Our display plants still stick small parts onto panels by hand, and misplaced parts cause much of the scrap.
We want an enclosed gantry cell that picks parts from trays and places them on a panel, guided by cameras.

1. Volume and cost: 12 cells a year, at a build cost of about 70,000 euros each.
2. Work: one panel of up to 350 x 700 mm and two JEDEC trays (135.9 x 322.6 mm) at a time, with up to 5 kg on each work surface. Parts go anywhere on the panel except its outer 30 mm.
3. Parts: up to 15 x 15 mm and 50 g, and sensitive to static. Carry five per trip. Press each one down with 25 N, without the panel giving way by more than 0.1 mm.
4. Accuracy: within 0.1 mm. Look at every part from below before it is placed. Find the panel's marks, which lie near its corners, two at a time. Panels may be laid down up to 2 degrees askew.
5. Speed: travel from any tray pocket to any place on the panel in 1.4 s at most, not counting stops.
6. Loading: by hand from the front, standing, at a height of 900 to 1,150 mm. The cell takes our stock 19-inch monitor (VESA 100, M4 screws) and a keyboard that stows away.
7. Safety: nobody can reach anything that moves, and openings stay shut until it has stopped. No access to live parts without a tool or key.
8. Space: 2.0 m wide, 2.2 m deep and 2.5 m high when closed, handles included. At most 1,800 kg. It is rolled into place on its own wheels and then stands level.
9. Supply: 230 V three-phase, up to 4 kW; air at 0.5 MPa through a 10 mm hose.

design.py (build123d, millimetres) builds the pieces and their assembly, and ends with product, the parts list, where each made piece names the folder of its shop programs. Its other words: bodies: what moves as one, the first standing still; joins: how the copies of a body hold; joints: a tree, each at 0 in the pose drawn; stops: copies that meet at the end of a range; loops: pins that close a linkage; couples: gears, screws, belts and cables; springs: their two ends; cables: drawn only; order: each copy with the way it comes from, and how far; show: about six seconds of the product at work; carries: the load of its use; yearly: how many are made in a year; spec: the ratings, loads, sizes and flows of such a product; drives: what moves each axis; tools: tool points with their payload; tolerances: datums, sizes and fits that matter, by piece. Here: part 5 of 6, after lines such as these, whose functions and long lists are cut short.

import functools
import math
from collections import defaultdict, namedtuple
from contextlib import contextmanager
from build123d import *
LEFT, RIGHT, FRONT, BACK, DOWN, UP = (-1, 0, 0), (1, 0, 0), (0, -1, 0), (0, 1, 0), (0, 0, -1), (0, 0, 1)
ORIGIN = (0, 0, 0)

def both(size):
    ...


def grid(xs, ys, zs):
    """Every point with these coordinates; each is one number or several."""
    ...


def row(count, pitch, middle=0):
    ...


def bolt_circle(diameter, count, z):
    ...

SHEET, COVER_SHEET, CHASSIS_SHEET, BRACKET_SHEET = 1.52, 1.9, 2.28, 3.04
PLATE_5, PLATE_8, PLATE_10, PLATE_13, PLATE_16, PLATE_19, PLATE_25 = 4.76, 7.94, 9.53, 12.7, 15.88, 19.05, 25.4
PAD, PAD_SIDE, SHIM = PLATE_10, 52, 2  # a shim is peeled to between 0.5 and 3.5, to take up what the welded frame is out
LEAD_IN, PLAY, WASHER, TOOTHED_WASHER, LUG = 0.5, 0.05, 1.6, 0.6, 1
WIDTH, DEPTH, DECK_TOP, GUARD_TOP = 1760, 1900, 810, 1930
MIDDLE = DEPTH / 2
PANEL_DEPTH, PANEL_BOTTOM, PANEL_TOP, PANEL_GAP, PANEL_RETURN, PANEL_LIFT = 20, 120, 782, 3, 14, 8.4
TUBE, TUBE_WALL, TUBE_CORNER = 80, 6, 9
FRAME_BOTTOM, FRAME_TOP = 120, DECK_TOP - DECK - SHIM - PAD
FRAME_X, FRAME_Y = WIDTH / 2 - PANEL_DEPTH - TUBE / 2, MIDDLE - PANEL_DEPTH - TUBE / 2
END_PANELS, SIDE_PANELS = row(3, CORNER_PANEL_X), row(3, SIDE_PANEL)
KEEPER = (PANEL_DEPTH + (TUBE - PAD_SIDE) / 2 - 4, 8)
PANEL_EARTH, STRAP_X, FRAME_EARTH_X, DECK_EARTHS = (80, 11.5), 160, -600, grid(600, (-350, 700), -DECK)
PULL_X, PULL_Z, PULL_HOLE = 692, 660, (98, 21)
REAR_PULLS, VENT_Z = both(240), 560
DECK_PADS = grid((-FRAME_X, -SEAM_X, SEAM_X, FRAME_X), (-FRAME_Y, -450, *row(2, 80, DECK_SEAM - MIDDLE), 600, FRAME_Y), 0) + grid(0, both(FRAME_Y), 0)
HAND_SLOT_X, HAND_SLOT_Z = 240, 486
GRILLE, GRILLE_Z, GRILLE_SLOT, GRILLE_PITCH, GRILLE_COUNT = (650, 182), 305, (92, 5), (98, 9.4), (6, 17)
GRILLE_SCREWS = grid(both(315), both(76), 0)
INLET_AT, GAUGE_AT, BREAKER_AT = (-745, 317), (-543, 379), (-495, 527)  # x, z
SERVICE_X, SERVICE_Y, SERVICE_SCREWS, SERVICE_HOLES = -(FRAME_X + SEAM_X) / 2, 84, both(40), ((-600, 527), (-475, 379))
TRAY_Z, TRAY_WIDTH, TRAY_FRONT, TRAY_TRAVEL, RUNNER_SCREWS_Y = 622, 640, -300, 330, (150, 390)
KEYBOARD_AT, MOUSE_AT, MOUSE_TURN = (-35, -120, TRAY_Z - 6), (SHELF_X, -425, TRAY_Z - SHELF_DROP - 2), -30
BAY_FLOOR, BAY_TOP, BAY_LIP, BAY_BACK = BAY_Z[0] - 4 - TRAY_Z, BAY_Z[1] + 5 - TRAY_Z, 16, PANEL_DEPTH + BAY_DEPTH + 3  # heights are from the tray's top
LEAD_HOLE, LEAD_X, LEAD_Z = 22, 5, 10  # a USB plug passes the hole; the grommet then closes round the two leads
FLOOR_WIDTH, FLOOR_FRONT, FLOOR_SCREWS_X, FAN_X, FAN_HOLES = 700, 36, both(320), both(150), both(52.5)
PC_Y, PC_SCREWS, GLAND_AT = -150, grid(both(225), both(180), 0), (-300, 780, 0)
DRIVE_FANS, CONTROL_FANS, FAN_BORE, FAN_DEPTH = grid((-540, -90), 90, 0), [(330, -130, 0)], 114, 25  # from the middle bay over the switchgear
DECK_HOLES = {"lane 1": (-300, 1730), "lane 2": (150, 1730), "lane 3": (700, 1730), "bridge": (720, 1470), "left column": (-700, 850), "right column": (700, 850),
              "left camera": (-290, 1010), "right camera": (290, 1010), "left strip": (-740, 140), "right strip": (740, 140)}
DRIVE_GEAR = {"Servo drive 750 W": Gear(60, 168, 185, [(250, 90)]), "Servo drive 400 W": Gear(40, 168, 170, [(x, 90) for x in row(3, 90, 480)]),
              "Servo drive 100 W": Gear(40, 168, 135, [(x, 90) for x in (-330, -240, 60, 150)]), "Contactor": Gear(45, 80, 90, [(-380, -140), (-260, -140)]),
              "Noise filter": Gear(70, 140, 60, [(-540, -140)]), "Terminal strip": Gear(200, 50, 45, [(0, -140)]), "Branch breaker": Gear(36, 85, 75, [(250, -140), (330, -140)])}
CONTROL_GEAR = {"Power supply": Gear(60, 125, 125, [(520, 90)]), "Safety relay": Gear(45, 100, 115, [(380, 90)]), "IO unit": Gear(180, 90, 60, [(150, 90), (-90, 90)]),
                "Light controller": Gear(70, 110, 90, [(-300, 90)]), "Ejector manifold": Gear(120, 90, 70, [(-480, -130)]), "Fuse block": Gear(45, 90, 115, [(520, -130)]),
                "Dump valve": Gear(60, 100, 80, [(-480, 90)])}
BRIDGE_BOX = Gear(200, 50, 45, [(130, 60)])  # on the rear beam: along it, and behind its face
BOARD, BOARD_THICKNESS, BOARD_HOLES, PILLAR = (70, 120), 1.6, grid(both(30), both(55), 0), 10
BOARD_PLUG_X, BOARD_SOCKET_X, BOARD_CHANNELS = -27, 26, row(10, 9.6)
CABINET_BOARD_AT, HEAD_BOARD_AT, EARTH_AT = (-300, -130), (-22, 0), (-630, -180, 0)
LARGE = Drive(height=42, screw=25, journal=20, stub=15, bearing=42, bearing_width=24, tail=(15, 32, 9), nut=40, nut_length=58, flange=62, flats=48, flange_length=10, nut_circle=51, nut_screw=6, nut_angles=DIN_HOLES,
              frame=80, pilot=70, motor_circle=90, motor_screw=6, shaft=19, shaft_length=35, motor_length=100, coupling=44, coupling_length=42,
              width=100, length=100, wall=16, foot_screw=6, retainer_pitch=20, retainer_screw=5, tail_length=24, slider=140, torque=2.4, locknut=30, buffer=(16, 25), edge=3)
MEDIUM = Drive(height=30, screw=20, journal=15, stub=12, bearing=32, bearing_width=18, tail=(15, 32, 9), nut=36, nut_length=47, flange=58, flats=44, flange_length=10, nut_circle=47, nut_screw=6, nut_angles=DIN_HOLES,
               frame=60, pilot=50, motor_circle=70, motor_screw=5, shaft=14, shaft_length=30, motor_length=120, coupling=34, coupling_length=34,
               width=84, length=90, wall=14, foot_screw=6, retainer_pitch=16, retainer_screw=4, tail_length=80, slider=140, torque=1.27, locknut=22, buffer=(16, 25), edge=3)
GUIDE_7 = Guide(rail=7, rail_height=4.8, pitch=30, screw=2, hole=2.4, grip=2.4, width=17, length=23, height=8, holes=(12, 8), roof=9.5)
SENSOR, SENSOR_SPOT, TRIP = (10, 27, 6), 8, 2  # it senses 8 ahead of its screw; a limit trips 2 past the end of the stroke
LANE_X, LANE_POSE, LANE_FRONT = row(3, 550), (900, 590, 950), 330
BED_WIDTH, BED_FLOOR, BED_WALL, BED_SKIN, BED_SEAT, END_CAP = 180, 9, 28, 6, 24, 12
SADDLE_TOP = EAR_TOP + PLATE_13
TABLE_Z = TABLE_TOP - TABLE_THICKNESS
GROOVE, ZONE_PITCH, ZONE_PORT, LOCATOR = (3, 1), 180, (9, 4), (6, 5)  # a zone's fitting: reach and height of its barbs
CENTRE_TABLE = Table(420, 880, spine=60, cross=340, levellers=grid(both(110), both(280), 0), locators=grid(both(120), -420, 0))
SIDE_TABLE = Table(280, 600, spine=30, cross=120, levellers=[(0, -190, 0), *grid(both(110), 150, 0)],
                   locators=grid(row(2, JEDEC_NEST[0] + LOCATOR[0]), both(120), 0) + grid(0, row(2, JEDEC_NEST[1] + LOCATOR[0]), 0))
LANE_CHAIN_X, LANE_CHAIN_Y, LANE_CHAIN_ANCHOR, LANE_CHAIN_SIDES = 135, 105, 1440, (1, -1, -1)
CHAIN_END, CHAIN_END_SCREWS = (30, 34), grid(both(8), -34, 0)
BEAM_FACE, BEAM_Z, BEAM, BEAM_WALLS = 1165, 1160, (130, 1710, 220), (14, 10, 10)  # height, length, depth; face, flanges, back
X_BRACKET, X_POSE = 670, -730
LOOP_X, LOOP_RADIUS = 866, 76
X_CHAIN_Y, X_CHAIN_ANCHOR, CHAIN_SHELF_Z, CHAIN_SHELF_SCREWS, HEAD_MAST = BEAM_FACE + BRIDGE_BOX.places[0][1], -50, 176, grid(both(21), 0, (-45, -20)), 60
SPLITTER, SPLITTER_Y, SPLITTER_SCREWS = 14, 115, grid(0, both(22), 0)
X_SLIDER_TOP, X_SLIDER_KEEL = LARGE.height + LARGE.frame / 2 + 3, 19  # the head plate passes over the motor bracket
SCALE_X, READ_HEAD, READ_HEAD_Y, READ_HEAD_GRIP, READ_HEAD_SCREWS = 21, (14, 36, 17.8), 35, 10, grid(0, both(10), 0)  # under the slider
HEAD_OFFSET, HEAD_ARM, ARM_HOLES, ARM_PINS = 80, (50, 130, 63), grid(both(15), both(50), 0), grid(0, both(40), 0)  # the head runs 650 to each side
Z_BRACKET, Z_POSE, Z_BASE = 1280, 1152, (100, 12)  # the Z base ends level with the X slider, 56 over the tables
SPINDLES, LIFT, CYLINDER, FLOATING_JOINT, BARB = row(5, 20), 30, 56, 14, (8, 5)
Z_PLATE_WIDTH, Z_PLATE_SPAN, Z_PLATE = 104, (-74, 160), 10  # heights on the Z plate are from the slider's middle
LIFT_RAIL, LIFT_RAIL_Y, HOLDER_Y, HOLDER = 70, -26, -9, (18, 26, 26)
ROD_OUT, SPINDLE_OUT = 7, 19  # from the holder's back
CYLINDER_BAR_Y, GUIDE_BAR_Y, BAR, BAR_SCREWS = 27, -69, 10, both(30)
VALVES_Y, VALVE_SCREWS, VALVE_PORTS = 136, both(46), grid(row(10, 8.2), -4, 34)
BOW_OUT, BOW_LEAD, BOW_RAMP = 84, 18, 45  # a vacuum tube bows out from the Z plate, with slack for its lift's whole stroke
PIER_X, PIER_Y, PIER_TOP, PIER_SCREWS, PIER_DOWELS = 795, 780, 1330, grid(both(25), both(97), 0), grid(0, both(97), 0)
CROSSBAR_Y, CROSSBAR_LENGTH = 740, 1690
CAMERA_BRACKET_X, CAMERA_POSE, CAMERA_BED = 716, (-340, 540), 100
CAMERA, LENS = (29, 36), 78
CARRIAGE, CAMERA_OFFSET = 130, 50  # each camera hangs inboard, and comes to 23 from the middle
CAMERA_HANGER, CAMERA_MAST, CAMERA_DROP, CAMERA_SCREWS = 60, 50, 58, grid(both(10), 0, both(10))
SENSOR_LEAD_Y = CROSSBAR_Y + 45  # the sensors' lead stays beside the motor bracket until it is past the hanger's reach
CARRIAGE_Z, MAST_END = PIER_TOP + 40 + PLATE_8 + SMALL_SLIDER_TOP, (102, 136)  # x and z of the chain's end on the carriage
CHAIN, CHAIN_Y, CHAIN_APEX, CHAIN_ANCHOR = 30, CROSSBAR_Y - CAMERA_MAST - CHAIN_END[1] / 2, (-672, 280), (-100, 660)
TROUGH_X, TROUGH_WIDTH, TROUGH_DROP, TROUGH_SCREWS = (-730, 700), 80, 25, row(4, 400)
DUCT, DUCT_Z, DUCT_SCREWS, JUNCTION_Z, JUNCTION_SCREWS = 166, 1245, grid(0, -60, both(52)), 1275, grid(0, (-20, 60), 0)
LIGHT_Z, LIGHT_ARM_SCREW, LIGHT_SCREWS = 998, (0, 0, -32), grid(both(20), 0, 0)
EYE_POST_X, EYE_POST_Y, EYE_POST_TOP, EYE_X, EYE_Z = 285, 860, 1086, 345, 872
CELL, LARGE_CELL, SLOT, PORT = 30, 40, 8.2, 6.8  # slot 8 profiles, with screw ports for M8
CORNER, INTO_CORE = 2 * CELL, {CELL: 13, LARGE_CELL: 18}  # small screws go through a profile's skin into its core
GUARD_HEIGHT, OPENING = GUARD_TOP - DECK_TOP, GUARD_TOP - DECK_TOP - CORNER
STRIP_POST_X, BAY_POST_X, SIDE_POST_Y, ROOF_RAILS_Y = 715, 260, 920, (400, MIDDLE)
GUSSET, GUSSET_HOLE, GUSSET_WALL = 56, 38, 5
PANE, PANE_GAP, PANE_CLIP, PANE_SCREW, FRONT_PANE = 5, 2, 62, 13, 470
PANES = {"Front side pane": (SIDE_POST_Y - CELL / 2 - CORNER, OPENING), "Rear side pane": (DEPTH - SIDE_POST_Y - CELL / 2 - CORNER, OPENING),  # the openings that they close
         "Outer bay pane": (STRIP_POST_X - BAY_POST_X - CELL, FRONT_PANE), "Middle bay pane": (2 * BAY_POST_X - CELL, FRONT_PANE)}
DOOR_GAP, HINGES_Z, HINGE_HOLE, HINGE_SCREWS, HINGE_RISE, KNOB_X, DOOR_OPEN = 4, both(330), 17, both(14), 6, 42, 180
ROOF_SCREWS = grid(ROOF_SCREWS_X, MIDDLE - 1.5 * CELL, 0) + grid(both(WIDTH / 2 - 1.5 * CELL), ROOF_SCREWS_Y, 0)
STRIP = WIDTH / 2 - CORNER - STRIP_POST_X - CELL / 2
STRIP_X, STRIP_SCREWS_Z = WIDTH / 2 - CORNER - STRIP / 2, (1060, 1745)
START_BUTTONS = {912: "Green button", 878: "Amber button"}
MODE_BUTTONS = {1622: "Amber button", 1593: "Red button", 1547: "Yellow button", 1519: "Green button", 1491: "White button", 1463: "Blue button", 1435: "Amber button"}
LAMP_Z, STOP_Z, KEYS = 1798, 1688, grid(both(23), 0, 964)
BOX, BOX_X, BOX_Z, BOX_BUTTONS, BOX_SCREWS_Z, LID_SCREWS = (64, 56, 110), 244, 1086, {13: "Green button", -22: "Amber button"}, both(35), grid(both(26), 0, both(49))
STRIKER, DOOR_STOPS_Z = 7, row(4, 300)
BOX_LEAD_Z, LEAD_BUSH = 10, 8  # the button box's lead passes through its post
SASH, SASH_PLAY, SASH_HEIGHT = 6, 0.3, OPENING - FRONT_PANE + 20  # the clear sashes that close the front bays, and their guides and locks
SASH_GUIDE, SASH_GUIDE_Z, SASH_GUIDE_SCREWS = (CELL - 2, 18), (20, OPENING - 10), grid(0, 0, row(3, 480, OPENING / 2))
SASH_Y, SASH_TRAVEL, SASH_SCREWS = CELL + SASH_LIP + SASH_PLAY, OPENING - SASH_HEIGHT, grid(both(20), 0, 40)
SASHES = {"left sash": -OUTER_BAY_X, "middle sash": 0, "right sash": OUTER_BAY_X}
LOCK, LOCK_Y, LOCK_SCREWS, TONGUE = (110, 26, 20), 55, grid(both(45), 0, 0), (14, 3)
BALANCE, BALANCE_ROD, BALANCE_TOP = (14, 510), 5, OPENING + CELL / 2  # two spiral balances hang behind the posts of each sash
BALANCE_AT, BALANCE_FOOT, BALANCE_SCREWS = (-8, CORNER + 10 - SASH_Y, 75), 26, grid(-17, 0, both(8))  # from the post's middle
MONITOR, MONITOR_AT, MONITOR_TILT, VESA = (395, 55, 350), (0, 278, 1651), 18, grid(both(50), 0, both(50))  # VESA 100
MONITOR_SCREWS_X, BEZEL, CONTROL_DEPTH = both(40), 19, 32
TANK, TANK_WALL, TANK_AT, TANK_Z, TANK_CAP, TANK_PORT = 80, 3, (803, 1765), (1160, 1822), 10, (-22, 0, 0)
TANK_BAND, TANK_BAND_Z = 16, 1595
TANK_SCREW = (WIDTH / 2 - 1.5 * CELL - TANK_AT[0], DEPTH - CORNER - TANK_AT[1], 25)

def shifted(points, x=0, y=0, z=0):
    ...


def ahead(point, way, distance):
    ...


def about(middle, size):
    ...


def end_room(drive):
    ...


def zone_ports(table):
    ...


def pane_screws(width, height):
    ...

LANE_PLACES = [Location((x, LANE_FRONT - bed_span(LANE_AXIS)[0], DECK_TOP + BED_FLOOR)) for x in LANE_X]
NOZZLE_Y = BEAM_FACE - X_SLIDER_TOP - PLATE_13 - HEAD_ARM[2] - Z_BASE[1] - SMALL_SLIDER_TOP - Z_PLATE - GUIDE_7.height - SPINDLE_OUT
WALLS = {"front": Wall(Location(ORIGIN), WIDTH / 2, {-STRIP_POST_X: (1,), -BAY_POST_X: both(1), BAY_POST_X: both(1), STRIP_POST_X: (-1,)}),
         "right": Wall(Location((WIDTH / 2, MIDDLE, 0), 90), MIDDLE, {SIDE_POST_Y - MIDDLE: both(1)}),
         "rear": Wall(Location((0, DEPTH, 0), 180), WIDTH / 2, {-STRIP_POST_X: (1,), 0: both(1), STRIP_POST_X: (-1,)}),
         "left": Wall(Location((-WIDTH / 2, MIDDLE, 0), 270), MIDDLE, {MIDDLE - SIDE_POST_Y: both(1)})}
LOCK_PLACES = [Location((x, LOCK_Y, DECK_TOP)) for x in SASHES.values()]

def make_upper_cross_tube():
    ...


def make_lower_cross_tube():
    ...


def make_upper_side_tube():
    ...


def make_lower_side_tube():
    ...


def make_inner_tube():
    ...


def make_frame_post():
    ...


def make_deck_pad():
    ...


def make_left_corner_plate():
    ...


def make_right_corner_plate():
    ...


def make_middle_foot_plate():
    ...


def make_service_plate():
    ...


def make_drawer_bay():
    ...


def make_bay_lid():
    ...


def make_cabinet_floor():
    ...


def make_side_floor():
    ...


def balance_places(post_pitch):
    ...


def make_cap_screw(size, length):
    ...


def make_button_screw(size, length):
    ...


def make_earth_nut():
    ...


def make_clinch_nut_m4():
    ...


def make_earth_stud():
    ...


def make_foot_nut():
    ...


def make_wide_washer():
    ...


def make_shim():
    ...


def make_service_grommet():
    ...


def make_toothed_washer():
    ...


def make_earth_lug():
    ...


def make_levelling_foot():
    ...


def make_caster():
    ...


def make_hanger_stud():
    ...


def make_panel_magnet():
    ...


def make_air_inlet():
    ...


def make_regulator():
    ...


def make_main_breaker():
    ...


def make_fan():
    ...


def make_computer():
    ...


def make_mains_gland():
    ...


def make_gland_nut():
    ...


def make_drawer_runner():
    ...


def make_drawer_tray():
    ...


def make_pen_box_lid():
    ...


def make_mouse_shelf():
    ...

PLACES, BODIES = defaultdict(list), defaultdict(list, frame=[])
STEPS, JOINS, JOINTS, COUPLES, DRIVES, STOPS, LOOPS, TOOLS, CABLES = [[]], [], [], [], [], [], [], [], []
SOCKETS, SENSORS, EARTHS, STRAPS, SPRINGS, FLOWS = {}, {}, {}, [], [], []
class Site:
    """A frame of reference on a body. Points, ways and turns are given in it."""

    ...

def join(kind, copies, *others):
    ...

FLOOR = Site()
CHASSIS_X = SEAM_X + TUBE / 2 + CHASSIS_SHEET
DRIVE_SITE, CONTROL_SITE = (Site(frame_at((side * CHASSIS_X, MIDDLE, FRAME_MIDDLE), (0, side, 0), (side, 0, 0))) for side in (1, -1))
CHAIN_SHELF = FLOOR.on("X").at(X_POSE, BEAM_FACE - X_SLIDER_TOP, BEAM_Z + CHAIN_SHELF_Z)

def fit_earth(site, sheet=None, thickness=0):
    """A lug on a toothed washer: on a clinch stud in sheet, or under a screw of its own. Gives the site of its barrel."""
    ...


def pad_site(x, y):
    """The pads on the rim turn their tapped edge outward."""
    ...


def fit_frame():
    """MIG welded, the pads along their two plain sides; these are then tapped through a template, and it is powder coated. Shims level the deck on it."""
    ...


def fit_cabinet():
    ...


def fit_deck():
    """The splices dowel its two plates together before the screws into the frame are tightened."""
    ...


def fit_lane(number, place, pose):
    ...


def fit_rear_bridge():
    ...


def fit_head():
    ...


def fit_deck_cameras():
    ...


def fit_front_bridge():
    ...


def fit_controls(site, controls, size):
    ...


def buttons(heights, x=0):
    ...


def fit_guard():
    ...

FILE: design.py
def fit_operator_side():
    for name, wall, side in (("Left strip", "front", -1), ("Right strip", "front", 1), ("Rear strip", "rear", -1), ("Rear strip", "rear", 1)):
        site = Site(WALLS[wall].place).at(side * STRIP_X)
        for edge in both(1):
            site.slot_nuts(grid(edge * STRIP / 2, CELL / 2, STRIP_SCREWS_Z), (-edge, 0, 0), UP, then=[(0, 90, 0)])
        site.put(name, FRONT)
        for edge in both(1):
            site.screws(6, 8, grid(edge * (STRIP / 2 - SHEET), CELL / 2, STRIP_SCREWS_Z), (-edge, 0, 0), "Button", 30, [(0, 90, 0)])
    fit_controls(FLOOR.at(-STRIP_X), buttons(START_BUTTONS), 16)
    fit_controls(FLOOR.at(STRIP_X), buttons(START_BUTTONS | MODE_BUTTONS), 16)
    fit_controls(FLOOR.at(STRIP_X), buttons({LAMP_Z: "Pilot lamp", STOP_Z: "Stop button"}) + [("Key switch", p) for p in KEYS], 22)
    join("press", FLOOR.plug("Post grommet", [(BAY_POST_X, 0, DECK_TOP + BOX_LEAD_Z)], FRONT, 40), "Button post-1")
    box = FLOOR.at(BOX_X, 0, BOX_Z)
    box.put("Button box", FRONT)
    box.screws(4, 16, grid(BAY_POST_X - BOX_X, -3, BOX_SCREWS_Z), FRONT, "Button")
    with box.at(y=-BOX[1] - SHEET).group("button box lid", FRONT) as lid:
        lid.put("Button box lid")
        fit_controls(lid, buttons(BOX_BUTTONS), 16)
    lid.screws(3, 8, LID_SCREWS, FRONT, "Button")
    hangers = grid(MONITOR_SCREWS_X, about(ROOF_RAILS_Y[0], CELL), GUARD_TOP - CORNER)
    FLOOR.slot_nuts(hangers, DOWN, RIGHT)
    FLOOR.at(*MONITOR_AT).put("Monitor bracket", DOWN)
    FLOOR.screws(6, 10, shifted(hangers, z=-BRACKET_SHEET), DOWN, "Button")
    monitor = FLOOR.at(*MONITOR_AT, (MONITOR_TILT, 0, 0))
    monitor.step([monitor.copy("Monitor"), monitor.copy("Screen")], FRONT)
    monitor.screws(4, 10, shifted(VESA, y=MONITOR[1] + BRACKET_SHEET), BACK)


def fit_reservoir():
    low, high = (FLOOR.at(*TANK_AT, z) for z in TANK_Z)

    def bracket(site):
        site.slot_nuts([TANK_SCREW], FRONT, UP)
        site.put("Reservoir bracket", FRONT)
        site.screws(6, 10, shifted([TANK_SCREW], y=-BRACKET_SHEET), FRONT, "Button")

    bracket(low.at(z=-BRACKET_SHEET))
    with low.group("reservoir", LEFT):
        bottom, tube = low.put("Reservoir cap"), low.at(z=TANK_CAP).put("Reservoir tube")
        join("glue", tube, bottom, high.at(turn=(180, 0, 0)).put("Reservoir cap", DOWN))
        join("clamp", FLOOR.at(*TANK_AT, TANK_BAND_Z, (0, 0, -60)).put("Reservoir band", travel=250), tube)
        low.plug("Air fitting", [TANK_PORT], DOWN)
        high.plug("Blanking plug", [TANK_PORT])
    bracket(high)
    low.screws(6, 12, [(0, 0, -BRACKET_SHEET)], DOWN)
    high.screws(6, 12, [(0, 0, BRACKET_SHEET)])


def fit_clip(site, point, way):
    posts = {f"{name}-{k}": place.position for name in ("Corner post", "Slim post", "Button post") for k, place in enumerate(PLACES[name], 1)}
    clip = site.slot_nuts([point], way, UP, name="Pane clip")
    join("clamp", clip, min(posts, key=lambda post: (posts[post] - PLACES["Pane clip"][-1].position).length))


def fit_sashes():
    """The tables come closer to the front than they can stop in, so each bay is shut by a sash that stays locked until all axes stand."""
    posts, from_above = sorted(WALLS["front"].posts), [(0, 60, 0), (0, 0, GUARD_HEIGHT)]
    sideways, upright = [(0, 0, 5), (9, 0, 0), *from_above], [(0, 0, 30), *from_above]

    def guide(x):
        site = FLOOR.at(x, CELL, DECK_TOP)
        site.slot_nuts(SASH_GUIDE_SCREWS, BACK, UP, then=from_above)
        site.put("Sash guide", path=sideways)
        site.screws(6, 25, shifted(SASH_GUIDE_SCREWS, y=SASH_GUIDE[1]), BACK, "Button", then=from_above)

    guide(posts[0])
    leaves = []
    for (name, x), post in zip(SASHES.items(), posts[1:]):
        leaves.append(FLOOR.on(name).at(x, SASH_Y, DECK_TOP).put("Outer sash" if x else "Middle sash", path=sideways))
        guide(post)
    for (name, x), post, leaf, lock in zip(SASHES.items(), posts[1:], leaves, map(Site, LOCK_PLACES)):
        site = FLOOR.on(name).at(x, SASH_Y, DECK_TOP)
        lock.put("Sash lock", path=upright)
        lock.screws(4, 16, shifted(LOCK_SCREWS, z=8), travel=35, then=from_above)
        site.at(y=SASH).put("Sash tongue", path=upright)
        site.put("Sash pull", FRONT)
        site.screws(4, 16, shifted(SASH_SCREWS, y=-5), FRONT, "Button")
        for foot in map(site.inside, balance_places(2 * (post - x))):
            line, hanger = FLOOR.at(*foot.point()[:2], DECK_TOP), (foot.point()[0], CORNER, DECK_TOP + BALANCE_TOP)
            FLOOR.slot_nuts([hanger], BACK, RIGHT, then=from_above)
            balance = line.step([line.copy("Balance tube"), line.on(name).copy("Balance rod"), foot.copy("Balance foot")], path=from_above)
            FLOOR.screws(6, 12, shifted([hanger], y=4), BACK, "Button", then=from_above)
            foot.screws(4, 16, shifted(BALANCE_SCREWS, y=-BALANCE_AT[1]), FRONT, "Button", 60)
        # The balances are set to the sash's weight, 21 or 24 N, and their brakes keep it where it is left
        site.on("frame").joint(name, "slide", UP, range=[0, SASH_TRAVEL], holds_by=balance[:2])
        STOPS.extend([{"joint": name, "at": 0, "between": [leaf, "Front deck-1"]}, {"joint": name, "at": SASH_TRAVEL, "between": [leaf, "Cross rail-1"]}])


def fit_doors():
    """Two service doors at the rear, which shut against stops on all four edges"""
    middle = Site(WALLS["rear"].place).at(z=DECK_TOP + OPENING / 2)
    middle.slot_nuts(grid(0, CELL, both(18)), BACK, UP, then=[(0, 70, 0)])
    switch = middle.put("Door switch", BACK)
    middle.screws(6, 12, grid(0, CELL + GUSSET_WALL, both(18)), BACK, travel=90)
    for name, site in (("left door", middle), ("right door", middle.at(turn=(0, 180, 0)))):
        pivot = site.at(STRIP_POST_X - HINGE_HOLE, -HINGE_RISE)
        heights, door = [z + dz for z in HINGES_Z for dz in HINGE_SCREWS], site.on(name)
        for z in DOOR_STOPS_Z:
            fit_clip(site, (CELL / 2, CELL / 2, z), RIGHT)
            fit_clip(site, (STRIP_POST_X - CELL / 2, CELL / 2, z), LEFT)
        site.slot_nuts(grid(STRIP_POST_X, 0, heights), FRONT, UP)
        with site.group(name, FRONT):
            door.at(STRIP_POST_X / 2, PANE / 2).put("Door")
            for z in HINGES_Z:
                leaves = site.step([pivot.at(z=z).on(name).copy("Swinging leaf"), pivot.at(z=z).copy("Fixed leaf")], FRONT)
            door.screws(6, 16, grid(STRIP_POST_X - 2 * HINGE_HOLE, -2.5, heights), FRONT, "Button")
            door.plug("Washer", grid(STRIP_POST_X - 2 * HINGE_HOLE, PANE, heights), BACK)
            door.plug("Stop nut M6", grid(STRIP_POST_X - 2 * HINGE_HOLE, PANE + WASHER, heights), BACK)
            striker = door.at(KNOB_X, PANE).put("Door striker", BACK)
            door.plug("Door knob", [(KNOB_X, 0, 0)], FRONT)
        site.screws(6, 10, grid(STRIP_POST_X, -2.5, heights), FRONT, "Button")
        pivot.joint(name, "hinge", UP, range=[0, DOOR_OPEN])
        STOPS.extend([{"joint": name, "at": 0, "between": [striker, switch]}, {"joint": name, "at": DOOR_OPEN, "between": leaves}])


def fit_panes():
    bays = {"front": ("Outer bay pane", "Middle bay pane", "Outer bay pane"), "right": ("Front side pane", "Rear side pane"), "left": ("Rear side pane", "Front side pane")}
    for wall, names in bays.items():
        start = CELL / 2 - STRIP_POST_X if wall == "front" else CORNER - MIDDLE
        for name in names:
            width, points = PANES[name][0], pane_screws(*PANES[name])
            site = Site(WALLS[wall].place).at(start + width / 2, 0, GUARD_TOP - CORNER)
            for x, _, z in points:
                side = math.copysign(1, x)
                fit_clip(site, (side * width / 2, CELL / 2, z), (-side, 0, 0))
            face, way = (CELL, BACK) if wall == "front" else (0, FRONT)  # the front panes lie inside, close to the sashes
            site.at(y=abs(face - PANE / 2)).put(name, way)
            site.screws(5, 16, shifted(points, y=face), way, "Button", 90)
            start += width + CELL


def fit_skin():
    for turn in (0, 180):
        roof = FLOOR.at(0, MIDDLE, GUARD_TOP, (0, 0, turn))
        roof.put("Roof sheet")
        roof.screws(4, 16, shifted(ROOF_SCREWS, z=SHEET), head="Button")
    walls = {"front": ("Service panel", "Drawer panel", "Corner panel"), "rear": ("Rear corner panel", "Rear panel", "Rear corner panel"), "right": ["Side panel"] * 3, "left": ["Side panel"] * 3}
    grille = FLOOR.at(0, 0, GRILLE_Z, (90, 0, 0))
    hung = [(wall, name, x) for wall, names in walls.items() for name, x in zip(names, SIDE_PANELS if WALLS[wall].half == MIDDLE else END_PANELS)]
    for number, (wall, name, x) in enumerate(hung, 1):
        site = Site(WALLS[wall].place)
        on_frame = fit_earth(site.at(x + STRAP_X, PANEL_DEPTH, FRAME_BOTTOM + TUBE / 2, (90, 0, 0)))
        with site.group(f"panel {number}", path=[(0, 0, PANEL_LIFT), (0, -600 if name == "Drawer panel" else -60, 0)]):
            sheet = site.at(x).put(name)
            STRAPS.append((on_frame, fit_earth(site.at(x).at(*PANEL_EARTH, PANEL_BOTTOM + SHEET), sheet, SHEET)))
            if name == "Drawer panel":
                join("press", grille.plug("Clinch nut M3", shifted(GRILLE_SCREWS, z=-SHEET), DOWN), sheet)
        join("magnet", sheet, f"Panel magnet-{number}")
        for at in {"Drawer panel": both(HAND_SLOT_X), "Rear panel": REAR_PULLS}.get(name, [math.copysign(PULL_X, x) if wall == "front" else x]):
            join("snap", site.at(at, 0, HAND_SLOT_Z if name == "Drawer panel" else PULL_Z).put("Pull", FRONT, 30), sheet)
    # A keeper in the gap under the deck stops a panel from being lifted off its studs, so that none comes off without a key
    for x, y, _ in DECK_PADS:
        if abs(y) == FRAME_Y or abs(x) == FRAME_X:
            edge = pad_site(x, y).at(0, -PAD_SIDE / 2, PAD / 2)
            edge.put("Panel keeper", FRONT)
            edge.screws(4, 40, [(0, -KEEPER[0], 0)], FRONT, "Button")
    grille.put("Grille")
    grille.screws(3, 6, shifted(GRILLE_SCREWS, z=SHEET), head="Button")
    join("press", FLOOR.at(0, BAY_BACK, TRAY_Z + LEAD_Z, (90, 0, 0)).put("Lead grommet", travel=30), "Bay lid-1")
    join("rests", FLOOR.on("drawer").at(*KEYBOARD_AT).put("Keyboard"), "Drawer tray-1")
    FLOOR.on("mouse shelf").at(*MOUSE_AT, (0, 0, MOUSE_TURN)).joint("mouse", "slide", UP, range=[0, 100], loose=True).put("Mouse")


fit_frame()
fit_cabinet()
fit_deck()
for lane in zip((1, 2, 3), LANE_PLACES, LANE_POSE):
    fit_lane(*lane)
fit_rear_bridge()
fit_head()
fit_deck_cameras()
fit_front_bridge()
fit_guard()
fit_operator_side()
fit_reservoir()
fit_panes()
fit_sashes()
fit_doors()
fit_skin()


# ======== Cables and tubes

BLACK, ORANGE, GREY, AIR, FLAT = "black rubber", "#d9772a rubber", "grey rubber", "#5a86c0 plastic", "white plastic"
PAIR, EARTH = ((-2, "red rubber"), (2, "blue rubber")), "green and yellow rubber"  # 24 V and its return
FIELDBUS, SAFETY, CHAIN_BLACK = "green rubber", "yellow rubber", "#1e2022 plastic"
MOTOR_LEADS = ((7, BLACK), (6, GREY))  # power with earth and brake cores; encoder


def cable(d, finish, *way, radius=None):
    """A cable round these corners; a name among them is the body that carries those after it, a number their bend radius."""
    body, corners, radii = "frame", [], []
    for item in way:
        if isinstance(item, str):
            body = item
        elif isinstance(item, int):
            radius = item
        elif not corners or (Vector(*item) - corners[-1][1]).length > 0.01:
            corners.append((body, Vector(*item)))
            radii.append(radius or 4 * d)
    legs = [b[1] - a[1] for a, b in zip(corners, corners[1:])]
    through = [(*corners[0], legs[0])]
    for k, (body, corner) in enumerate(corners[1:-1]):
        before, after = legs[k], legs[k + 1]
        room = min(before.length * (0.95 if k == 0 else 0.49), after.length * (0.95 if k == len(legs) - 2 else 0.49))
        reach = min(max(radii[k + 1] * math.tan(math.radians(before.get_angle(after)) / 2), 1), room)
        through += [(body, corner - before.normalized() * reach, before), (body, corner + after.normalized() * reach, after)]
    through.append((*corners[-1], legs[-1]))
    CABLES.append({"d": d, "finish": finish, "through": [[body, [round(v, 2) for v in at], [round(v, 4) for v in leg.normalized()]] for body, at, leg in through]})


def run(start, *moves):
    """Corners from a start, by moves such as ("x", 700) along one axis each."""
    corners = [tuple(start)]
    for axis, value in moves:
        corners.append(tuple(value if name == axis else v for name, v in zip("xyz", corners[-1])))
    return corners


def terminal(name, copy=0, across=0, up=0):
    """A terminal or socket on the face of a unit in the cabinet."""
    site, gear = (DRIVE_SITE, DRIVE_GEAR[name]) if name in DRIVE_GEAR else (CONTROL_SITE, CONTROL_GEAR[name])
    return site.point((gear.places[copy][0] + across, gear.places[copy][1] + up, gear.depth))


def link(d, finish, start, end, x=690):
    """Between two units in the cabinet; from one plate to the other it passes behind both."""
    out, back = math.copysign(x, start[0]), math.copysign(x, end[0])
    across = [("y", 1000 + x), ("x", back)] * (out != back)
    cable(d, finish, *run(start, ("x", out), *across), (back, end[1], end[2]), end)


def riser(start, hole, offset, top, x=700):
    """From a unit in the cabinet up through a grommet in the deck."""
    hole_x, hole_y = (v + dv for v, dv in zip(DECK_HOLES[hole], offset))
    if start[0] * hole_x > 0 and abs(hole_x) > CHASSIS_X:
        return run(start, ("x", hole_x), ("y", hole_y), ("z", top))
    return run(start, ("x", math.copysign(x, start[0])), ("y", max(hole_y, 1690 + offset[1])), ("x", hole_x), ("y", hole_y), ("z", top))


def lay_supply():
    gland = (GLAND_AT[0], MIDDLE + GLAND_AT[1])
    breaker, (hole_x, hole_z) = (BREAKER_AT[0] - 38, SERVICE_Y - 42), SERVICE_HOLES[0]
    cable(11, BLACK, *run((gland[0], DEPTH - 40, 60), ("y", gland[1]), ("z", 440), ("y", 190), ("x", hole_x), ("z", hole_z - 8), ("y", breaker[1]), ("x", breaker[0])))
    feed = terminal("Noise filter", up=-40)
    cable(11, BLACK, *run((*breaker, hole_z + 8), ("x", hole_x), ("y", 170), ("z", feed[2]), ("x", 600), ("y", feed[1])), feed)
    link(9, BLACK, terminal("Noise filter", up=40), terminal("Contactor", 0, up=25), 600)
    link(9, BLACK, terminal("Contactor", 0, up=-25), terminal("Contactor", 1, up=-25), 600)
    link(9, BLACK, terminal("Contactor", 1, up=25), terminal("Terminal strip", across=-86), 600)
    servos = [(name, k) for name, gear in DRIVE_GEAR.items() if name.startswith("Servo") for k in range(len(gear.places))]
    servos.sort(key=lambda servo: terminal(*servo)[1])
    for servo, across in zip(servos, row(len(servos), 18, 10)):
        link(9, BLACK, terminal("Terminal strip", across=across), terminal(*servo, up=-68), 665)
    for before, after in zip(servos, servos[1:]):
        link(5, FIELDBUS, terminal(*before, 8, 70), terminal(*after, -8, 70), 655)
        link(4, ORANGE, terminal(*before, 8, 58), terminal(*after, -8, 58), 655)
        link(4, SAFETY, terminal(*before, 10, -54), terminal(*after, -10, -54), 650)
    link(4, SAFETY, terminal("Safety relay", 0, -10, 14), terminal(*servos[-1], 10, -54), 754)
    link(4, ORANGE, terminal("Safety relay", 0, 10, 12), terminal("Servo drive 100 W", 3, 10, 0), 744)
    link(4, ORANGE, terminal("Servo drive 100 W", 3, -10, 0), terminal("Servo drive 100 W", 2, 10, 0), 620)
    link(4, SAFETY, terminal("Safety relay", 0, -11, -3), terminal("Dump valve", 0, 15, 30), 600)
    link(4, GREY, terminal("Ejector manifold", 0, 40, 34), terminal("IO unit", 1, -50, -30), 570)
    for k in range(2):
        link(9, BLACK, terminal("Noise filter", 0, 20 * k - 10, 60), terminal("Branch breaker", k, up=30), 560 + 12 * k)
    link(7, BLACK, terminal("Branch breaker", 0, up=-30), terminal("Power supply", up=-50), 750)
    link(7, ORANGE, terminal("Power supply", up=45), terminal("Fuse block", up=34), 600)
    link(5, ORANGE, terminal("Fuse block", up=18), terminal("Safety relay", 0, 10, 38), 610)
    link(5, ORANGE, terminal("Fuse block", up=4), terminal("IO unit", 0, 70, 30), 625)
    link(4, ORANGE, terminal("Fuse block", up=-10), terminal(*servos[-1], 8, 58), 772)
    link(5, ORANGE, terminal("IO unit", 0, -70, 30), terminal("IO unit", 1, 70, 30), 560)
    link(5, ORANGE, terminal("IO unit", 1, -70, 30), terminal("Light controller", 0, 20, 40), 580)
    link(5, FIELDBUS, terminal("IO unit", 0, -70, 10), terminal("IO unit", 1, 70, 10), 560)
    link(5, GREY, terminal("Safety relay", 0, 10, 24), terminal("IO unit", 0, 70, 10), 590)
    for k in range(2):
        link(4, ORANGE, terminal("Safety relay", 0, -10, 38 - 12 * k), terminal("Contactor", k), 760 + 6 * k)
    board = CONTROL_SITE.at(*CABINET_BOARD_AT, PILLAR + BOARD_THICKNESS)
    link(6, GREY, terminal("IO unit", 1, -70, -30), board.point((BOARD_PLUG_X, 0, 0)), 560)
    for y in BOARD_CHANNELS[1:-1]:  # a suction and a blow-off valve for each ejector; two sockets are spare
        link(2.5, GREY, board.point((BOARD_SOCKET_X, y, 0)), terminal("Ejector manifold", 0, 52, y), 540)
    # The computer's rear panel: mains, fieldbus to the drives and to the inputs and outputs, and the image card's strobe triggers
    for x, d, finish, end in ((190, 7, BLACK, terminal("Branch breaker", 1, 6, -30)), (150, 5, FIELDBUS, terminal(*servos[-1], 8, 70)), (-190, 5, FIELDBUS, terminal("IO unit", 1, -40, 0)),
                              (-165, 5, GREY, terminal("Light controller", 0, -20, -35))):
        cable(d, finish, *run(pc_socket(x), ("y", 1600), ("z", end[2]), ("y", 1680), ("x", math.copysign(680, x)), ("y", end[1])), end)
    for x in FAN_X:
        for apart, colour in PAIR:
            end = terminal("Fuse block", 0, x / 15, apart - 26)
            cable(1.6, colour, *run((x, FLOOR_FRONT + CHASSIS_SHEET + 25, GRILLE_Z + apart), ("y", 220), ("x", apart - 640), ("z", end[2]), ("y", end[1])), end)
    for site, fans in ((DRIVE_SITE, DRIVE_FANS), (CONTROL_SITE, CONTROL_FANS)):
        for x, y, _ in fans:
            for apart, colour in PAIR:
                link(1.6, colour, terminal("Fuse block", 0, x / 50, apart - 35), site.point((x, y + apart, FAN_DEPTH)), 736 + apart)
    # Earth: from the cord to a stud of its own, from a second stud to the terminal strip's bar, from there to frame, plates, deck and guard, and by a strap from the frame to each panel
    bar = [terminal("Terminal strip", 0, across, -17) for across in row(len(EARTHS) - 1, 23)]
    cord, main, guard = (EARTHS[name] for name in ("Cord", "Main", "Guard"))
    cable(4, EARTH, *run(cord.point(), ("x", hole_x + 30), ("y", breaker[1]), ("z", hole_z + 16), ("x", breaker[0])))
    cable(4, EARTH, *run(main.point(), ("x", hole_x - 11), ("y", breaker[1]), ("z", hole_z), ("y", 150), ("z", bar[-1][2]), ("x", 585), ("y", bar[-1][1])), bar[-1])
    cable(4, EARTH, *riser(bar[-2], "right strip", (-14, 14), DECK_TOP + 70), guard.point((70, 0, 30)), guard.point((30, 0, 0)), guard.point())
    for start, lug in zip(bar, (lug for lug in EARTHS.values() if lug not in (cord, main, guard))):
        x, y, z = lug.point((30, 0, 20))
        round_the_back = [("y", 1670), ("x", -600), ("y", y)] * (x < 0)
        cable(4, EARTH, *run(start, ("x", 645), *round_the_back), (math.copysign(645, x), y, z), (x, y, z), lug.point((16, 0, 0)), lug.point())
    for on_frame, on_panel in STRAPS:
        start, end = on_frame.point((20, 0, 0)), on_panel.point((20, 0, 0))
        cable(3, EARTH, on_frame.point(), start, (*start[:2], 270), (*end[:2], 270), end, on_panel.point())
    # Air: inlet, regulator, ejectors, and on to the dump valve for the lifts
    cable(8, AIR, (INLET_AT[0] + 33, SERVICE_Y - 12, INLET_AT[1]), (-670, SERVICE_Y - 12, INLET_AT[1]), (-610, SERVICE_Y - 34, GAUGE_AT[1]), (GAUGE_AT[0] - 25, SERVICE_Y - 34, GAUGE_AT[1]))
    end = terminal("Ejector manifold", 0, 45, -30)
    cable(8, AIR, *run((GAUGE_AT[0] + 25, SERVICE_Y - 34, GAUGE_AT[1]), ("x", SERVICE_HOLES[1][0]), ("y", 140), ("x", -660), ("z", end[2]), ("y", end[1])), end)
    link(6, AIR, terminal("Ejector manifold", 0, 20, 20), terminal("Dump valve", 0, 15, -30), 560)
    end = terminal("IO unit", 0, 70, -30)
    cable(3, GREY, *run((GAUGE_AT[0] + 25, SERVICE_Y - 34, GAUGE_AT[1] + 11), ("x", SERVICE_HOLES[1][0]), ("y", 160), ("x", -620), ("z", end[2]), ("y", end[1])), end)


def pc_socket(x):
    return (x, MIDDLE + PC_Y + 225, 240)

def lay_lanes():
    low, high = (z + CHAIN_END[1] / 2 for z in (DECK_TOP, DECK_TOP + BED_FLOOR + SADDLE_TOP))
    radius, mouth = round((high - low) / 2), CHAIN_END[0] / 2
    foremost = LANE_FRONT + MEDIUM.tail_length + end_room(MEDIUM) + MEDIUM.slider / 2
    for number, (x, pose, side) in enumerate(zip(LANE_X, LANE_POSE, LANE_CHAIN_SIDES), 1):
        name, hole, chain_x, end_y = f"Y{number}", f"lane {number}", x + side * LANE_CHAIN_X, pose + LANE_CHAIN_Y
        apex = end_y - mouth - 10 - (pose - foremost) / 2 - radius
        for k, (lead, socket) in enumerate(zip(MOTOR_LEADS, SOCKETS[name])):
            way = riser(terminal("Servo drive 400 W", number - 1, 0, 30 * number + 14 * k - 70), hole, (14 * k - 7, 12), socket[2])
            cable(*lead, *way, (way[-1][0], socket[1], socket[2]), socket)
        cable(CHAIN, CHAIN_BLACK, (chain_x, LANE_CHAIN_ANCHOR - mouth, low), name, (chain_x, apex, low), (chain_x, apex, high), (chain_x, end_y - mouth, high), radius=radius)

        def through_chain(start, offset, x):
            way = riser(start, hole, offset, DECK_TOP + 60, 720)
            to_anchor = [(way[-1][0], 1690 - offset[0], DECK_TOP + 60), (x, 1640, DECK_TOP + 60), (x, 1560, DECK_TOP + 60), (x, LANE_CHAIN_ANCHOR + 50, low)]
            return [*way, *to_anchor, name, radius, (x, apex, low), (x, apex, high), 24, (x, end_y + 50, high)]

        table, carrier = (CENTRE_TABLE, "theta") if number == 2 else (SIDE_TABLE, name)
        ports = shifted(zone_ports(table), x, pose, DECK_TOP + BED_FLOOR + TABLE_Z - ZONE_PORT[1])
        inlets, outlets = (shifted(ports, y=side * ZONE_PORT[0]) for side in (1, -1))
        way = through_chain(terminal("Ejector manifold", 0, 20 - 20 * number, 12 * number - 30), (0, -12), chain_x - 5)
        rise = ahead(inlets[-1], BACK, 45)
        cable(4, BLACK, *way, *run(way[-1], ("y", rise[1]), ("x", rise[0])), carrier, rise, inlets[-1])
        for inlet, outlet in zip(inlets, outlets[1:]):
            cable(4, BLACK, carrier, outlet, inlet)
        way = riser(terminal("IO unit", 1, 20 * number - 20, -10 * number), hole, (-18, 0), DECK_TOP + 22, 730)
        over_the_seat = [SENSORS[name][0].point((dx, -9, z)) for dx, z in ((-60, 10), (-36, 10), (-26, 2.5))]
        cable(3, GREY, *way, *run(way[-1], ("y", 1650), ("x", x - 60), ("y", LANE_PLACES[0].position.Y + 30)), *over_the_seat, *reversed(sensor_lead(name)))
        if number == 2:
            for k, (lead, socket) in enumerate(zip(MOTOR_LEADS, SOCKETS["theta push"])):
                way = through_chain(terminal("Servo drive 100 W", 2, 0, 14 * k - 40), (10 + 8 * k, -10 + 8 * k), chain_x + 2 + 7 * k)
                cable(*lead, *way, *run(way[-1], ("z", socket[2]), ("x", 100 + 8 * k), ("y", pose - 60), ("x", 254 - 9 * k), ("y", socket[1] - 55 + 12 * k), ("x", socket[0])), socket)
            site, (home,) = SENSORS["theta push"]
            way, end = through_chain(terminal("IO unit", 1, 60, -20), (2, -20), chain_x - 10), site.point((0, home - SENSOR[1] / 2, 2.5))
            cable(3, GREY, *way, *run(way[-1], ("x", x - 80), ("y", end[1]), ("z", end[2])), end)


def sensor_lead(name):
    """From the first sensor of an axis, under the slider, to the gap between the rails' ends and the motor bracket."""
    site, places = SENSORS[name]
    return [site.point((0, y, 3.5)) for y in (places[0] + SENSOR[1] / 2, -9)]


def lay_rear_bridge():
    top, (along, behind) = BEAM_Z + BEAM[0] / 2, BRIDGE_BOX.places[0]
    (box_left, box_right), box_y = about(along, BRIDGE_BOX.width), BEAM_FACE + behind
    for k, (lead, socket) in enumerate(zip(MOTOR_LEADS, SOCKETS["X"])):
        way = riser(terminal("Servo drive 750 W", 0, 0, 14 * k), "bridge", (14 * k - 4, -14), 1050)
        cable(*lead, *way, (way[-1][0], socket[1], 1050), (socket[0], socket[1], 1050), socket)
    # The flat cable to the bridge box, and on through a white chain: Z power and brake, Z encoder, valve signals, sensors, lift air, ejector air, scale
    sources = [terminal("Servo drive 100 W", 3, 0, 28), terminal("Servo drive 100 W", 3, 0, 42), terminal("IO unit", 1, 0, 15), terminal("IO unit", 1, 20, 25),
               terminal("Dump valve", 0, -15, -30), terminal("Ejector manifold", 0, 0, 32), terminal("Servo drive 750 W", 0, 0, 28)]
    face, head_x = BEAM_FACE - X_SLIDER_TOP - PLATE_13, X_POSE + HEAD_OFFSET
    board_x, board_y, valves = X_POSE + HEAD_BOARD_AT[0], face - PILLAR - BOARD_THICKNESS, (head_x - Z_PLATE_WIDTH / 2, NOZZLE_Y + SPINDLE_OUT + 3, Z_POSE + VALVES_Y)
    low, high = (z + CHAIN_END[1] / 2 for z in (top, BEAM_Z + CHAIN_SHELF_Z))
    radius, mouth = round((high - low) / 2), X_POSE - CHAIN_END[0]
    apex = mouth - 10 - radius
    cable(CHAIN, FLAT, (X_CHAIN_ANCHOR - CHAIN_END[0] / 2, X_CHAIN_Y, low), "X", (apex, X_CHAIN_Y, low), (apex, X_CHAIN_Y, high), (mouth, X_CHAIN_Y, high), radius=radius)
    for k, (source, dy, (across, inward, _)) in enumerate(zip(sources, row(len(sources), 7), sorted([ORIGIN, *bolt_circle(15, 6, 0)]))):
        y, x, z = box_y + dy, X_POSE + 10 * (k % 3 - 1), BEAM_Z + 189 + 12 * (k < 3)
        way = riser(source, "bridge", (dy, 6), top + 5, 740)
        bight = run((LOOP_X, y + 50, top + 5), ("z", top + 5 + 2 * LOOP_RADIUS), ("x", 560))
        to_box = [(400, y + 50, top + 20), (box_right + 40, y, top + 20), (box_right, y, top + 20)]  # it comes down behind the chain, and only then forward
        cable(7, FLAT, *way, *run(way[-1], ("y", y + 110), ("x", 640 + dy), ("y", y + 50)), LOOP_RADIUS, *bight, *to_box)
        chained = run((X_CHAIN_ANCHOR + 30, X_CHAIN_Y + across, low + inward), ("x", apex + inward), ("z", high - inward))
        chained = [(box_left, y, low), chained[0], "X", round(radius - inward), *chained[1:], 24]
        loop = [*chained, (x + 45, X_CHAIN_Y + across, high - inward), (x, face + 50, z), (x, face - 40, z)]
        if k < 2:
            socket = SOCKETS["Z"][k]
            cable(7, FLAT, *loop, (socket[0] + 40, face - 40, z), (socket[0] + 40, socket[1], socket[2]), socket)
        elif k == 2:
            cable(7, FLAT, *loop, (board_x + BOARD_PLUG_X, face - 45, BEAM_Z), (board_x + BOARD_PLUG_X, board_y, BEAM_Z))
        elif k == 3:
            cable(7, FLAT, *loop, (X_POSE, face - 45, BEAM_Z + SPLITTER_Y + 11), (X_POSE, face - SPLITTER, BEAM_Z + SPLITTER_Y + 11))
        elif k < 6:
            end = (*valves[:2], valves[2] + 16 * k - 72)
            cable(7, FLAT, *loop, (end[0] - 40, end[1], z + 100), "Z", (end[0] - 40, *end[1:]), end)
        else:
            reader = (X_POSE + READ_HEAD_Y + READ_HEAD[1] / 2, BEAM_FACE - 10, BEAM_Z + SCALE_X)
            cable(4, GREY, *chained, 12, *reversed(run(reader, ("x", X_POSE + LARGE.slider / 2 + 3), ("y", BEAM_FACE - 58), ("z", high - inward), ("y", X_CHAIN_Y + across))))
    loom = (board_x + BOARD_SOCKET_X, board_y - 40, BEAM_Z)
    for z in BOARD_CHANNELS:
        cable(2.5, BLACK, "X", *run((loom[0], board_y, BEAM_Z + z), ("y", board_y - 18)), loom)
    cable(7, BLACK, "X", *run(loom, ("y", board_y - 60)), (valves[0] - 25, 980, BEAM_Z - 60), "Z", (valves[0] - 25, valves[1], valves[2] - 18), (*valves[:2], valves[2] - 18))
    sensed = (*valves[:2], valves[2] + 18)  # the five vacuum sensors
    cable(4, GREY, "X", *run((X_POSE, face - SPLITTER, BEAM_Z + SPLITTER_Y), ("y", face - 70)), (sensed[0] - 18, 965, sensed[2] + 130), "Z", (sensed[0] - 18, *sensed[1:]), sensed)
    plate = FLOOR.at(head_x, NOZZLE_Y + SPINDLE_OUT + GUIDE_7.height, Z_POSE, (90, 0, 0))
    outlets = shifted(VALVE_PORTS, 0, VALVES_Y - BARB[0], BARB[1])
    for k, (x, air, vacuum) in enumerate(zip(SPINDLES, outlets[::2], outlets[1::2]), 1):
        cylinder, holder = CYLINDER_BAR_Y + BAR / 2 + CYLINDER + BARB[1], (x, HOLDER_Y + BARB[0], GUIDE_7.height + HOLDER[2] + BARB[1])
        cable(4, GREY, "Z", *map(plate.point, (air, (x, cylinder, air[2]), (x, cylinder, GUIDE_7.height + ROD_OUT + BARB[0]))))
        upper, lower = (vacuum, ahead(vacuum, FRONT, BOW_LEAD), (x, vacuum[1] - BOW_RAMP, BOW_OUT)), ((x, holder[1] + BOW_RAMP, BOW_OUT), ahead(holder, BACK, BOW_LEAD), holder)
        cable(4, GREY, "Z", *map(plate.point, upper), f"lift {k}", *map(plate.point, lower))
    cable(6, FLAT, *riser(terminal("Ejector manifold", 0, -20, 32), "lane 3", (16, -4), 1080, 745), *run((TANK_AT[0] + TANK_PORT[0], TANK_AT[1], 1080), ("z", TANK_Z[0] - 14)))


def lay_cameras():
    low, high = PIER_TOP + LARGE_CELL / 2 - TROUGH_DROP + SHEET + CHAIN_END[1] / 2, CARRIAGE_Z + MAST_END[1]
    for number, (side, word, pose, apex, anchor) in enumerate(zip(both(1), ("left", "right"), CAMERA_POSE, CHAIN_APEX, CHAIN_ANCHOR), 1):
        name, hole = f"camera {number}", word + " column"
        for k, (lead, socket) in enumerate(zip(MOTOR_LEADS, SOCKETS[name])):
            way = riser(terminal("Servo drive 100 W", number - 1, 0, 14 * k - 20 * side), hole, (14 * k - 7, 12), DECK_TOP + 60, 710)
            behind, out = (side * (PIER_X - 7 + 14 * k), PIER_Y + 100), socket[1] - side * 36
            over = [(*behind, socket[2] + 60), (socket[0], out, socket[2] + 60)] if side > 0 else [(*behind, socket[2])]
            cable(*lead, *way, (side * 745, behind[1], DECK_TOP + 110), (*behind, DECK_TOP + 170), *over, (socket[0], out, socket[2]), socket)
        box = (side * (PIER_X + LARGE_CELL + 8), PIER_Y + 78, JUNCTION_Z)
        way = riser(terminal("IO unit", 0, 20 * side, -30), hole, (16 * side, 0), DECK_TOP + 50, 720)
        cable(5, GREY, *way, (side * 745, PIER_Y + 112, DECK_TOP + 90), (box[0], PIER_Y + 112, DECK_TOP + 150), (box[0], PIER_Y + 112, JUNCTION_Z), box)
        end_x, mouth, radius = pose + MAST_END[0], CHAIN_END[0] / 2, round((high - low) / 2)
        camera = (pose - side * CAMERA_OFFSET, CROSSBAR_Y + CAMERA_HANGER + BRACKET_SHEET + CAMERA[0] / 2, CARRIAGE_Z - CAMERA_DROP + CAMERA[1] / 2)
        (hole_x, hole_y), trough_y = DECK_HOLES["right column"], CHAIN_Y - 34 * (side < 0)
        bight = [name, radius, (apex, CHAIN_Y, low), (apex, CHAIN_Y, high)]
        cable(CHAIN, CHAIN_BLACK, (anchor - mouth, CHAIN_Y, low), *bight, (end_x - mouth, CHAIN_Y, high))
        cable(5, BLACK, *run(pc_socket(60 * side), ("y", 1700 + 3 * side), ("x", hole_x + 3 * side), ("y", hole_y - 12), ("z", 900)),
              *run((732 + 3 * side, hole_y - 12, 960), ("z", 1280), ("y", trough_y), ("z", low), ("x", anchor + 50)), (anchor + 30, CHAIN_Y, low),
              *bight, 18, (end_x + 36, CHAIN_Y, high), (end_x + 36, camera[1] - 60, high), (*camera[:2], camera[2] + 80), camera)
        eye, (hole_x, hole_y) = (side * EYE_X, NOZZLE_Y), DECK_HOLES[word + " camera"]
        cable(5, BLACK, *run(pc_socket(100 * side), ("y", 1100), ("x", hole_x), ("y", hole_y), ("z", DECK_TOP + 20)), (*eye, DECK_TOP + 20), (*eye, EYE_Z - CAMERA[1] / 2))
        way = riser(terminal("Light controller", 0, 0, 15 * side), word + " camera", (12 * side, 0), LIGHT_Z + 7, 670)
        cable(3, BLACK, *way, (eye[0], hole_y - 30, LIGHT_Z + 7), (eye[0], NOZZLE_Y + 25, LIGHT_Z + 7))


def lay_sensors():
    """The three sensors of an axis share one lead, which leaves in front of the motor bracket."""
    half, height = SENSOR[1] / 2, 2.5
    for site, places in SENSORS.values():
        for before, after in zip(places, places[1:]):
            cable(3, GREY, site.body, site.point((0, before - half, height)), site.point((0, after + half, height)))
    along, behind = BRIDGE_BOX.places[0]
    ways = {"X": [("z", BEAM_Z + BEAM[0] / 2 + 8), ("y", BEAM_FACE + 18), ("x", along + 70), ("y", BEAM_FACE + behind - BRIDGE_BOX.height / 2)],
            "Z": [("x", X_POSE), ("z", BEAM_Z + SPLITTER_Y - 10), ("y", BEAM_FACE - X_SLIDER_TOP - PLATE_13 - SPLITTER)]}
    for number, side in enumerate(both(1), 1):
        ways[f"camera {number}"] = [("y", SENSOR_LEAD_Y), ("x", side * (PIER_X - LARGE_CELL / 2)), ("y", PIER_Y + 60), ("x", side * (PIER_X + LARGE_CELL + 8)), ("z", JUNCTION_Z + 23)]
    for name, moves in ways.items():
        start, gap = sensor_lead(name)
        cable(3, GREY, SENSORS[name][0].body, start, *run(gap, *moves))


def lay_controls():
    back = CONTROL_DEPTH
    for side, word, heights in ((-1, "left", list(START_BUTTONS)), (1, "right", [*START_BUTTONS, *MODE_BUTTONS, LAMP_Z])):
        x, hole = side * STRIP_X, word + " strip"
        way = riser(terminal("IO unit", 0, 50 * side, -10), hole, (0, -12), DECK_TOP + 25, 680)
        cable(6, GREY, *way, (x, back + 24, DECK_TOP + 25), (x, back + 24, max(heights) - 24))
        for dx, _, z in grid(0, 0, heights) + KEYS * (side > 0):
            for apart, colour in PAIR:
                cable(1.6, colour, (x + apart, back + 24, z - 24), (x + dx + apart, back + 20, z), (x + dx + apart, back, z))
    for k, x in enumerate(SASHES.values()):
        side, lane = 1 if x > 0 else -1, 90 if x else 105
        way = riser(terminal("Safety relay", 0, 8 * side, -12 - 8 * k), "right strip" if x > 0 else "left strip", (-12 * side, lane - 90), DECK_TOP + 18, 660)
        end = (x + side * LOCK[0] / 2, LOCK_Y, DECK_TOP + 8)
        cable(4, SAFETY, *way, (side * 680, lane, DECK_TOP + 18), (end[0] + side * 80, lane, end[2]), (end[0] + side * 30, *end[1:]), end)
    way = riser(terminal("Safety relay", 0, 0, 4), "right strip", (12, -4), DECK_TOP + 35, 650)
    cable(5, SAFETY, *way, (STRIP_X + 8, back + 30, DECK_TOP + 35), (STRIP_X + 8, back + 30, STOP_Z), (STRIP_X + 4, back, STOP_Z))
    way = riser(terminal("IO unit", 0, 0, 10), "right strip", (0, 14), DECK_TOP + 20, 640)
    cable(4, GREY, *way, *run((600, 110, DECK_TOP + BOX_LEAD_Z), ("x", BAY_POST_X), ("y", -10), ("z", BOX_Z - 42)), radius=12)
    for z in BOX_BUTTONS:
        for apart, colour in PAIR:
            cable(1.6, colour, (BAY_POST_X, -10, BOX_Z - 42), (BOX_X + apart, -12, BOX_Z + z), (BOX_X + apart, back - BOX[1] - SHEET, BOX_Z + z))
    way = riser(terminal("IO unit", 0, 0, 22), "right strip", (12, 10), DECK_TOP + 45, 630)
    cable(4, GREY, *way, *run((WIDTH / 2 - 1.5 * CELL, CORNER + 70, DECK_TOP + 45), ("y", CORNER - 5), ("z", GUARD_TOP)))  # up the post's slot to the tower
    way = riser(terminal("Safety relay", 0, 0, -38), "lane 2", (0, 20), DECK_TOP + 24, 620)
    cable(4, SAFETY, *way, *run((0, DEPTH - CELL - 10, DECK_TOP + 24), ("z", DECK_TOP + OPENING / 2 - 30)))
    socket, power = (FLOOR.at(*MONITOR_AT, (MONITOR_TILT, 0, 0)).point((x, MONITOR[1], 60)) for x in both(120))
    way = riser(terminal("Fuse block", 0, 12, -18), "right strip", (-14, -14), DECK_TOP + 50)
    cable(7, BLACK, *way, *run((STRIP_POST_X + 30, CORNER + 20, DECK_TOP + 110), ("z", GUARD_TOP - CORNER - 8), ("y", power[1] + 50), ("x", power[0]), ("z", power[2] + 16)), power)
    hole_x, hole_y = DECK_HOLES["left strip"]
    cable(7, BLACK, *run(pc_socket(-140), ("y", 1710), ("x", hole_x - 12), ("y", hole_y + 8), ("z", DECK_TOP + 50)), *run((-STRIP_X - 30, CORNER + 20, DECK_TOP + 110), ("z", GUARD_TOP - CORNER - 8), ("y", socket[1] + 50), ("x", socket[0]), ("z", socket[2] + 16)), socket)
    for x, tail in ((-20, ["drawer", (KEYBOARD_AT[0], 60, TRAY_Z + 10), (KEYBOARD_AT[0], KEYBOARD_AT[1] + 85, TRAY_Z + 10)]),
                    (20, ["drawer", (250, 60, TRAY_Z + 5), (250, TRAY_FRONT - 22, TRAY_Z + 5), "mouse shelf", (MOUSE_AT[0] + 40, MOUSE_AT[1] + 70, MOUSE_AT[2] + 16)])):
        through_back = run((math.copysign(LEAD_X, x), 600, TRAY_Z + LEAD_Z), ("y", BAY_BACK - 13))
        cable(3, "dark grey rubber", *run(pc_socket(x), ("y", 1070), ("z", TRAY_Z + LEAD_Z)), *through_back, *tail)


lay_supply()
lay_lanes()
lay_rear_bridge()
lay_cameras()
lay_sensors()
lay_controls()


if __name__ == "__main__":
    assembly = Compound(children=[
        *[place * make_lower_cross_tube() for place in PLACES["Lower cross tube"]],  # Lower cross tube
        *[place * make_lower_side_tube() for place in PLACES["Lower side tube"]],  # Lower side tube
        *[place * make_inner_tube() for place in PLACES["Inner tube"]],  # Inner tube
        *[place * make_frame_post() for place in PLACES["Frame post"]],  # Frame post
        PLACES["Service plate"][0] * make_service_plate(),  # Service plate-1
        *[place * make_upper_cross_tube() for place in PLACES["Upper cross tube"]],  # Upper cross tube
        *[place * make_upper_side_tube() for place in PLACES["Upper side tube"]],  # Upper side tube
        *[place * make_deck_pad() for place in PLACES["Deck pad"]],  # Deck pad
        *[place * make_left_corner_plate() for place in PLACES["Left corner plate"]],  # Left corner plate
        *[place * make_middle_foot_plate() for place in PLACES["Middle foot plate"]],  # Middle foot plate
        *[place * make_right_corner_plate() for place in PLACES["Right corner plate"]],  # Right corner plate
        *[place * make_side_floor() for place in PLACES["Side floor"]],  # Side floor
        *[place * make_wide_washer() for place in PLACES["Wide washer"]],  # Wide washer
        *[place * make_button_screw(6, 12) for place in PLACES["Button screw M6x12"]],  # Button screw M6x12
        *[place * make_toothed_washer() for place in PLACES["Toothed washer"]],  # Toothed washer
        *[place * make_earth_lug() for place in PLACES["Earth lug"]],  # Earth lug
        *[place * make_cap_screw(5, 10) for place in PLACES["Cap screw M5x10"]],  # Cap screw M5x10
        *[place * make_caster() for place in PLACES["Caster"]],  # Caster
        *[place * make_cap_screw(8, 20) for place in PLACES["Cap screw M8x20"]],  # Cap screw M8x20
        *[place * make_foot_nut() for place in PLACES["Foot nut"]],  # Foot nut
        *[place * make_levelling_foot() for place in PLACES["Levelling foot"]],  # Levelling foot
        *[place * make_hanger_stud() for place in PLACES["Hanger stud"]],  # Hanger stud
        *[place * make_panel_magnet() for place in PLACES["Panel magnet"]],  # Panel magnet
        PLACES["Cabinet floor"][0] * make_cabinet_floor(),  # Cabinet floor-1
        *[place * make_clinch_nut_m4() for place in PLACES["Clinch nut M4"]],  # Clinch nut M4
        PLACES["Mains gland"][0] * make_mains_gland(),  # Mains gland-1
        PLACES["Gland nut"][0] * make_gland_nut(),  # Gland nut-1
        *[place * make_fan() for place in PLACES["Fan"]],  # Fan
        *[place * make_cap_screw(4, 30) for place in PLACES["Cap screw M4x30"]],  # Cap screw M4x30
        PLACES["Computer"][0] * make_computer(),  # Computer-1
        *[place * make_cap_screw(4, 8) for place in PLACES["Cap screw M4x8"]],  # Cap screw M4x8
        *[place * make_service_grommet() for place in PLACES["Service grommet"]],  # Service grommet
        *[place * make_earth_stud() for place in PLACES["Earth stud"]],  # Earth stud
        *[place * make_earth_nut() for place in PLACES["Earth nut"]],  # Earth nut
        PLACES["Air inlet"][0] * make_air_inlet(),  # Air inlet-1
        *[place * make_cap_screw(4, 10) for place in PLACES["Cap screw M4x10"]],  # Cap screw M4x10
        PLACES["Regulator"][0] * make_regulator(),  # Regulator-1
        PLACES["Main breaker"][0] * make_main_breaker(),  # Main breaker-1
        PLACES["Drawer bay"][0] * make_drawer_bay(),  # Drawer bay-1
        PLACES["Bay lid"][0] * make_bay_lid(),  # Bay lid-1
        *[place * make_shim() for place in PLACES["Shim"]],  # Shim
        *[place * make_button_screw(6, 16) for place in PLACES["Button screw M6x16"]],  # Button screw M6x16
        *[place * make_drawer_runner() for place in PLACES["Drawer runner"]],  # Drawer runner
        PLACES["Drawer tray"][0] * make_drawer_tray(),  # Drawer tray-1
        PLACES["Pen box lid"][0] * make_pen_box_lid(),  # Pen box lid-1
        PLACES["Mouse shelf"][0] * make_mouse_shelf(),  # Mouse shelf-1
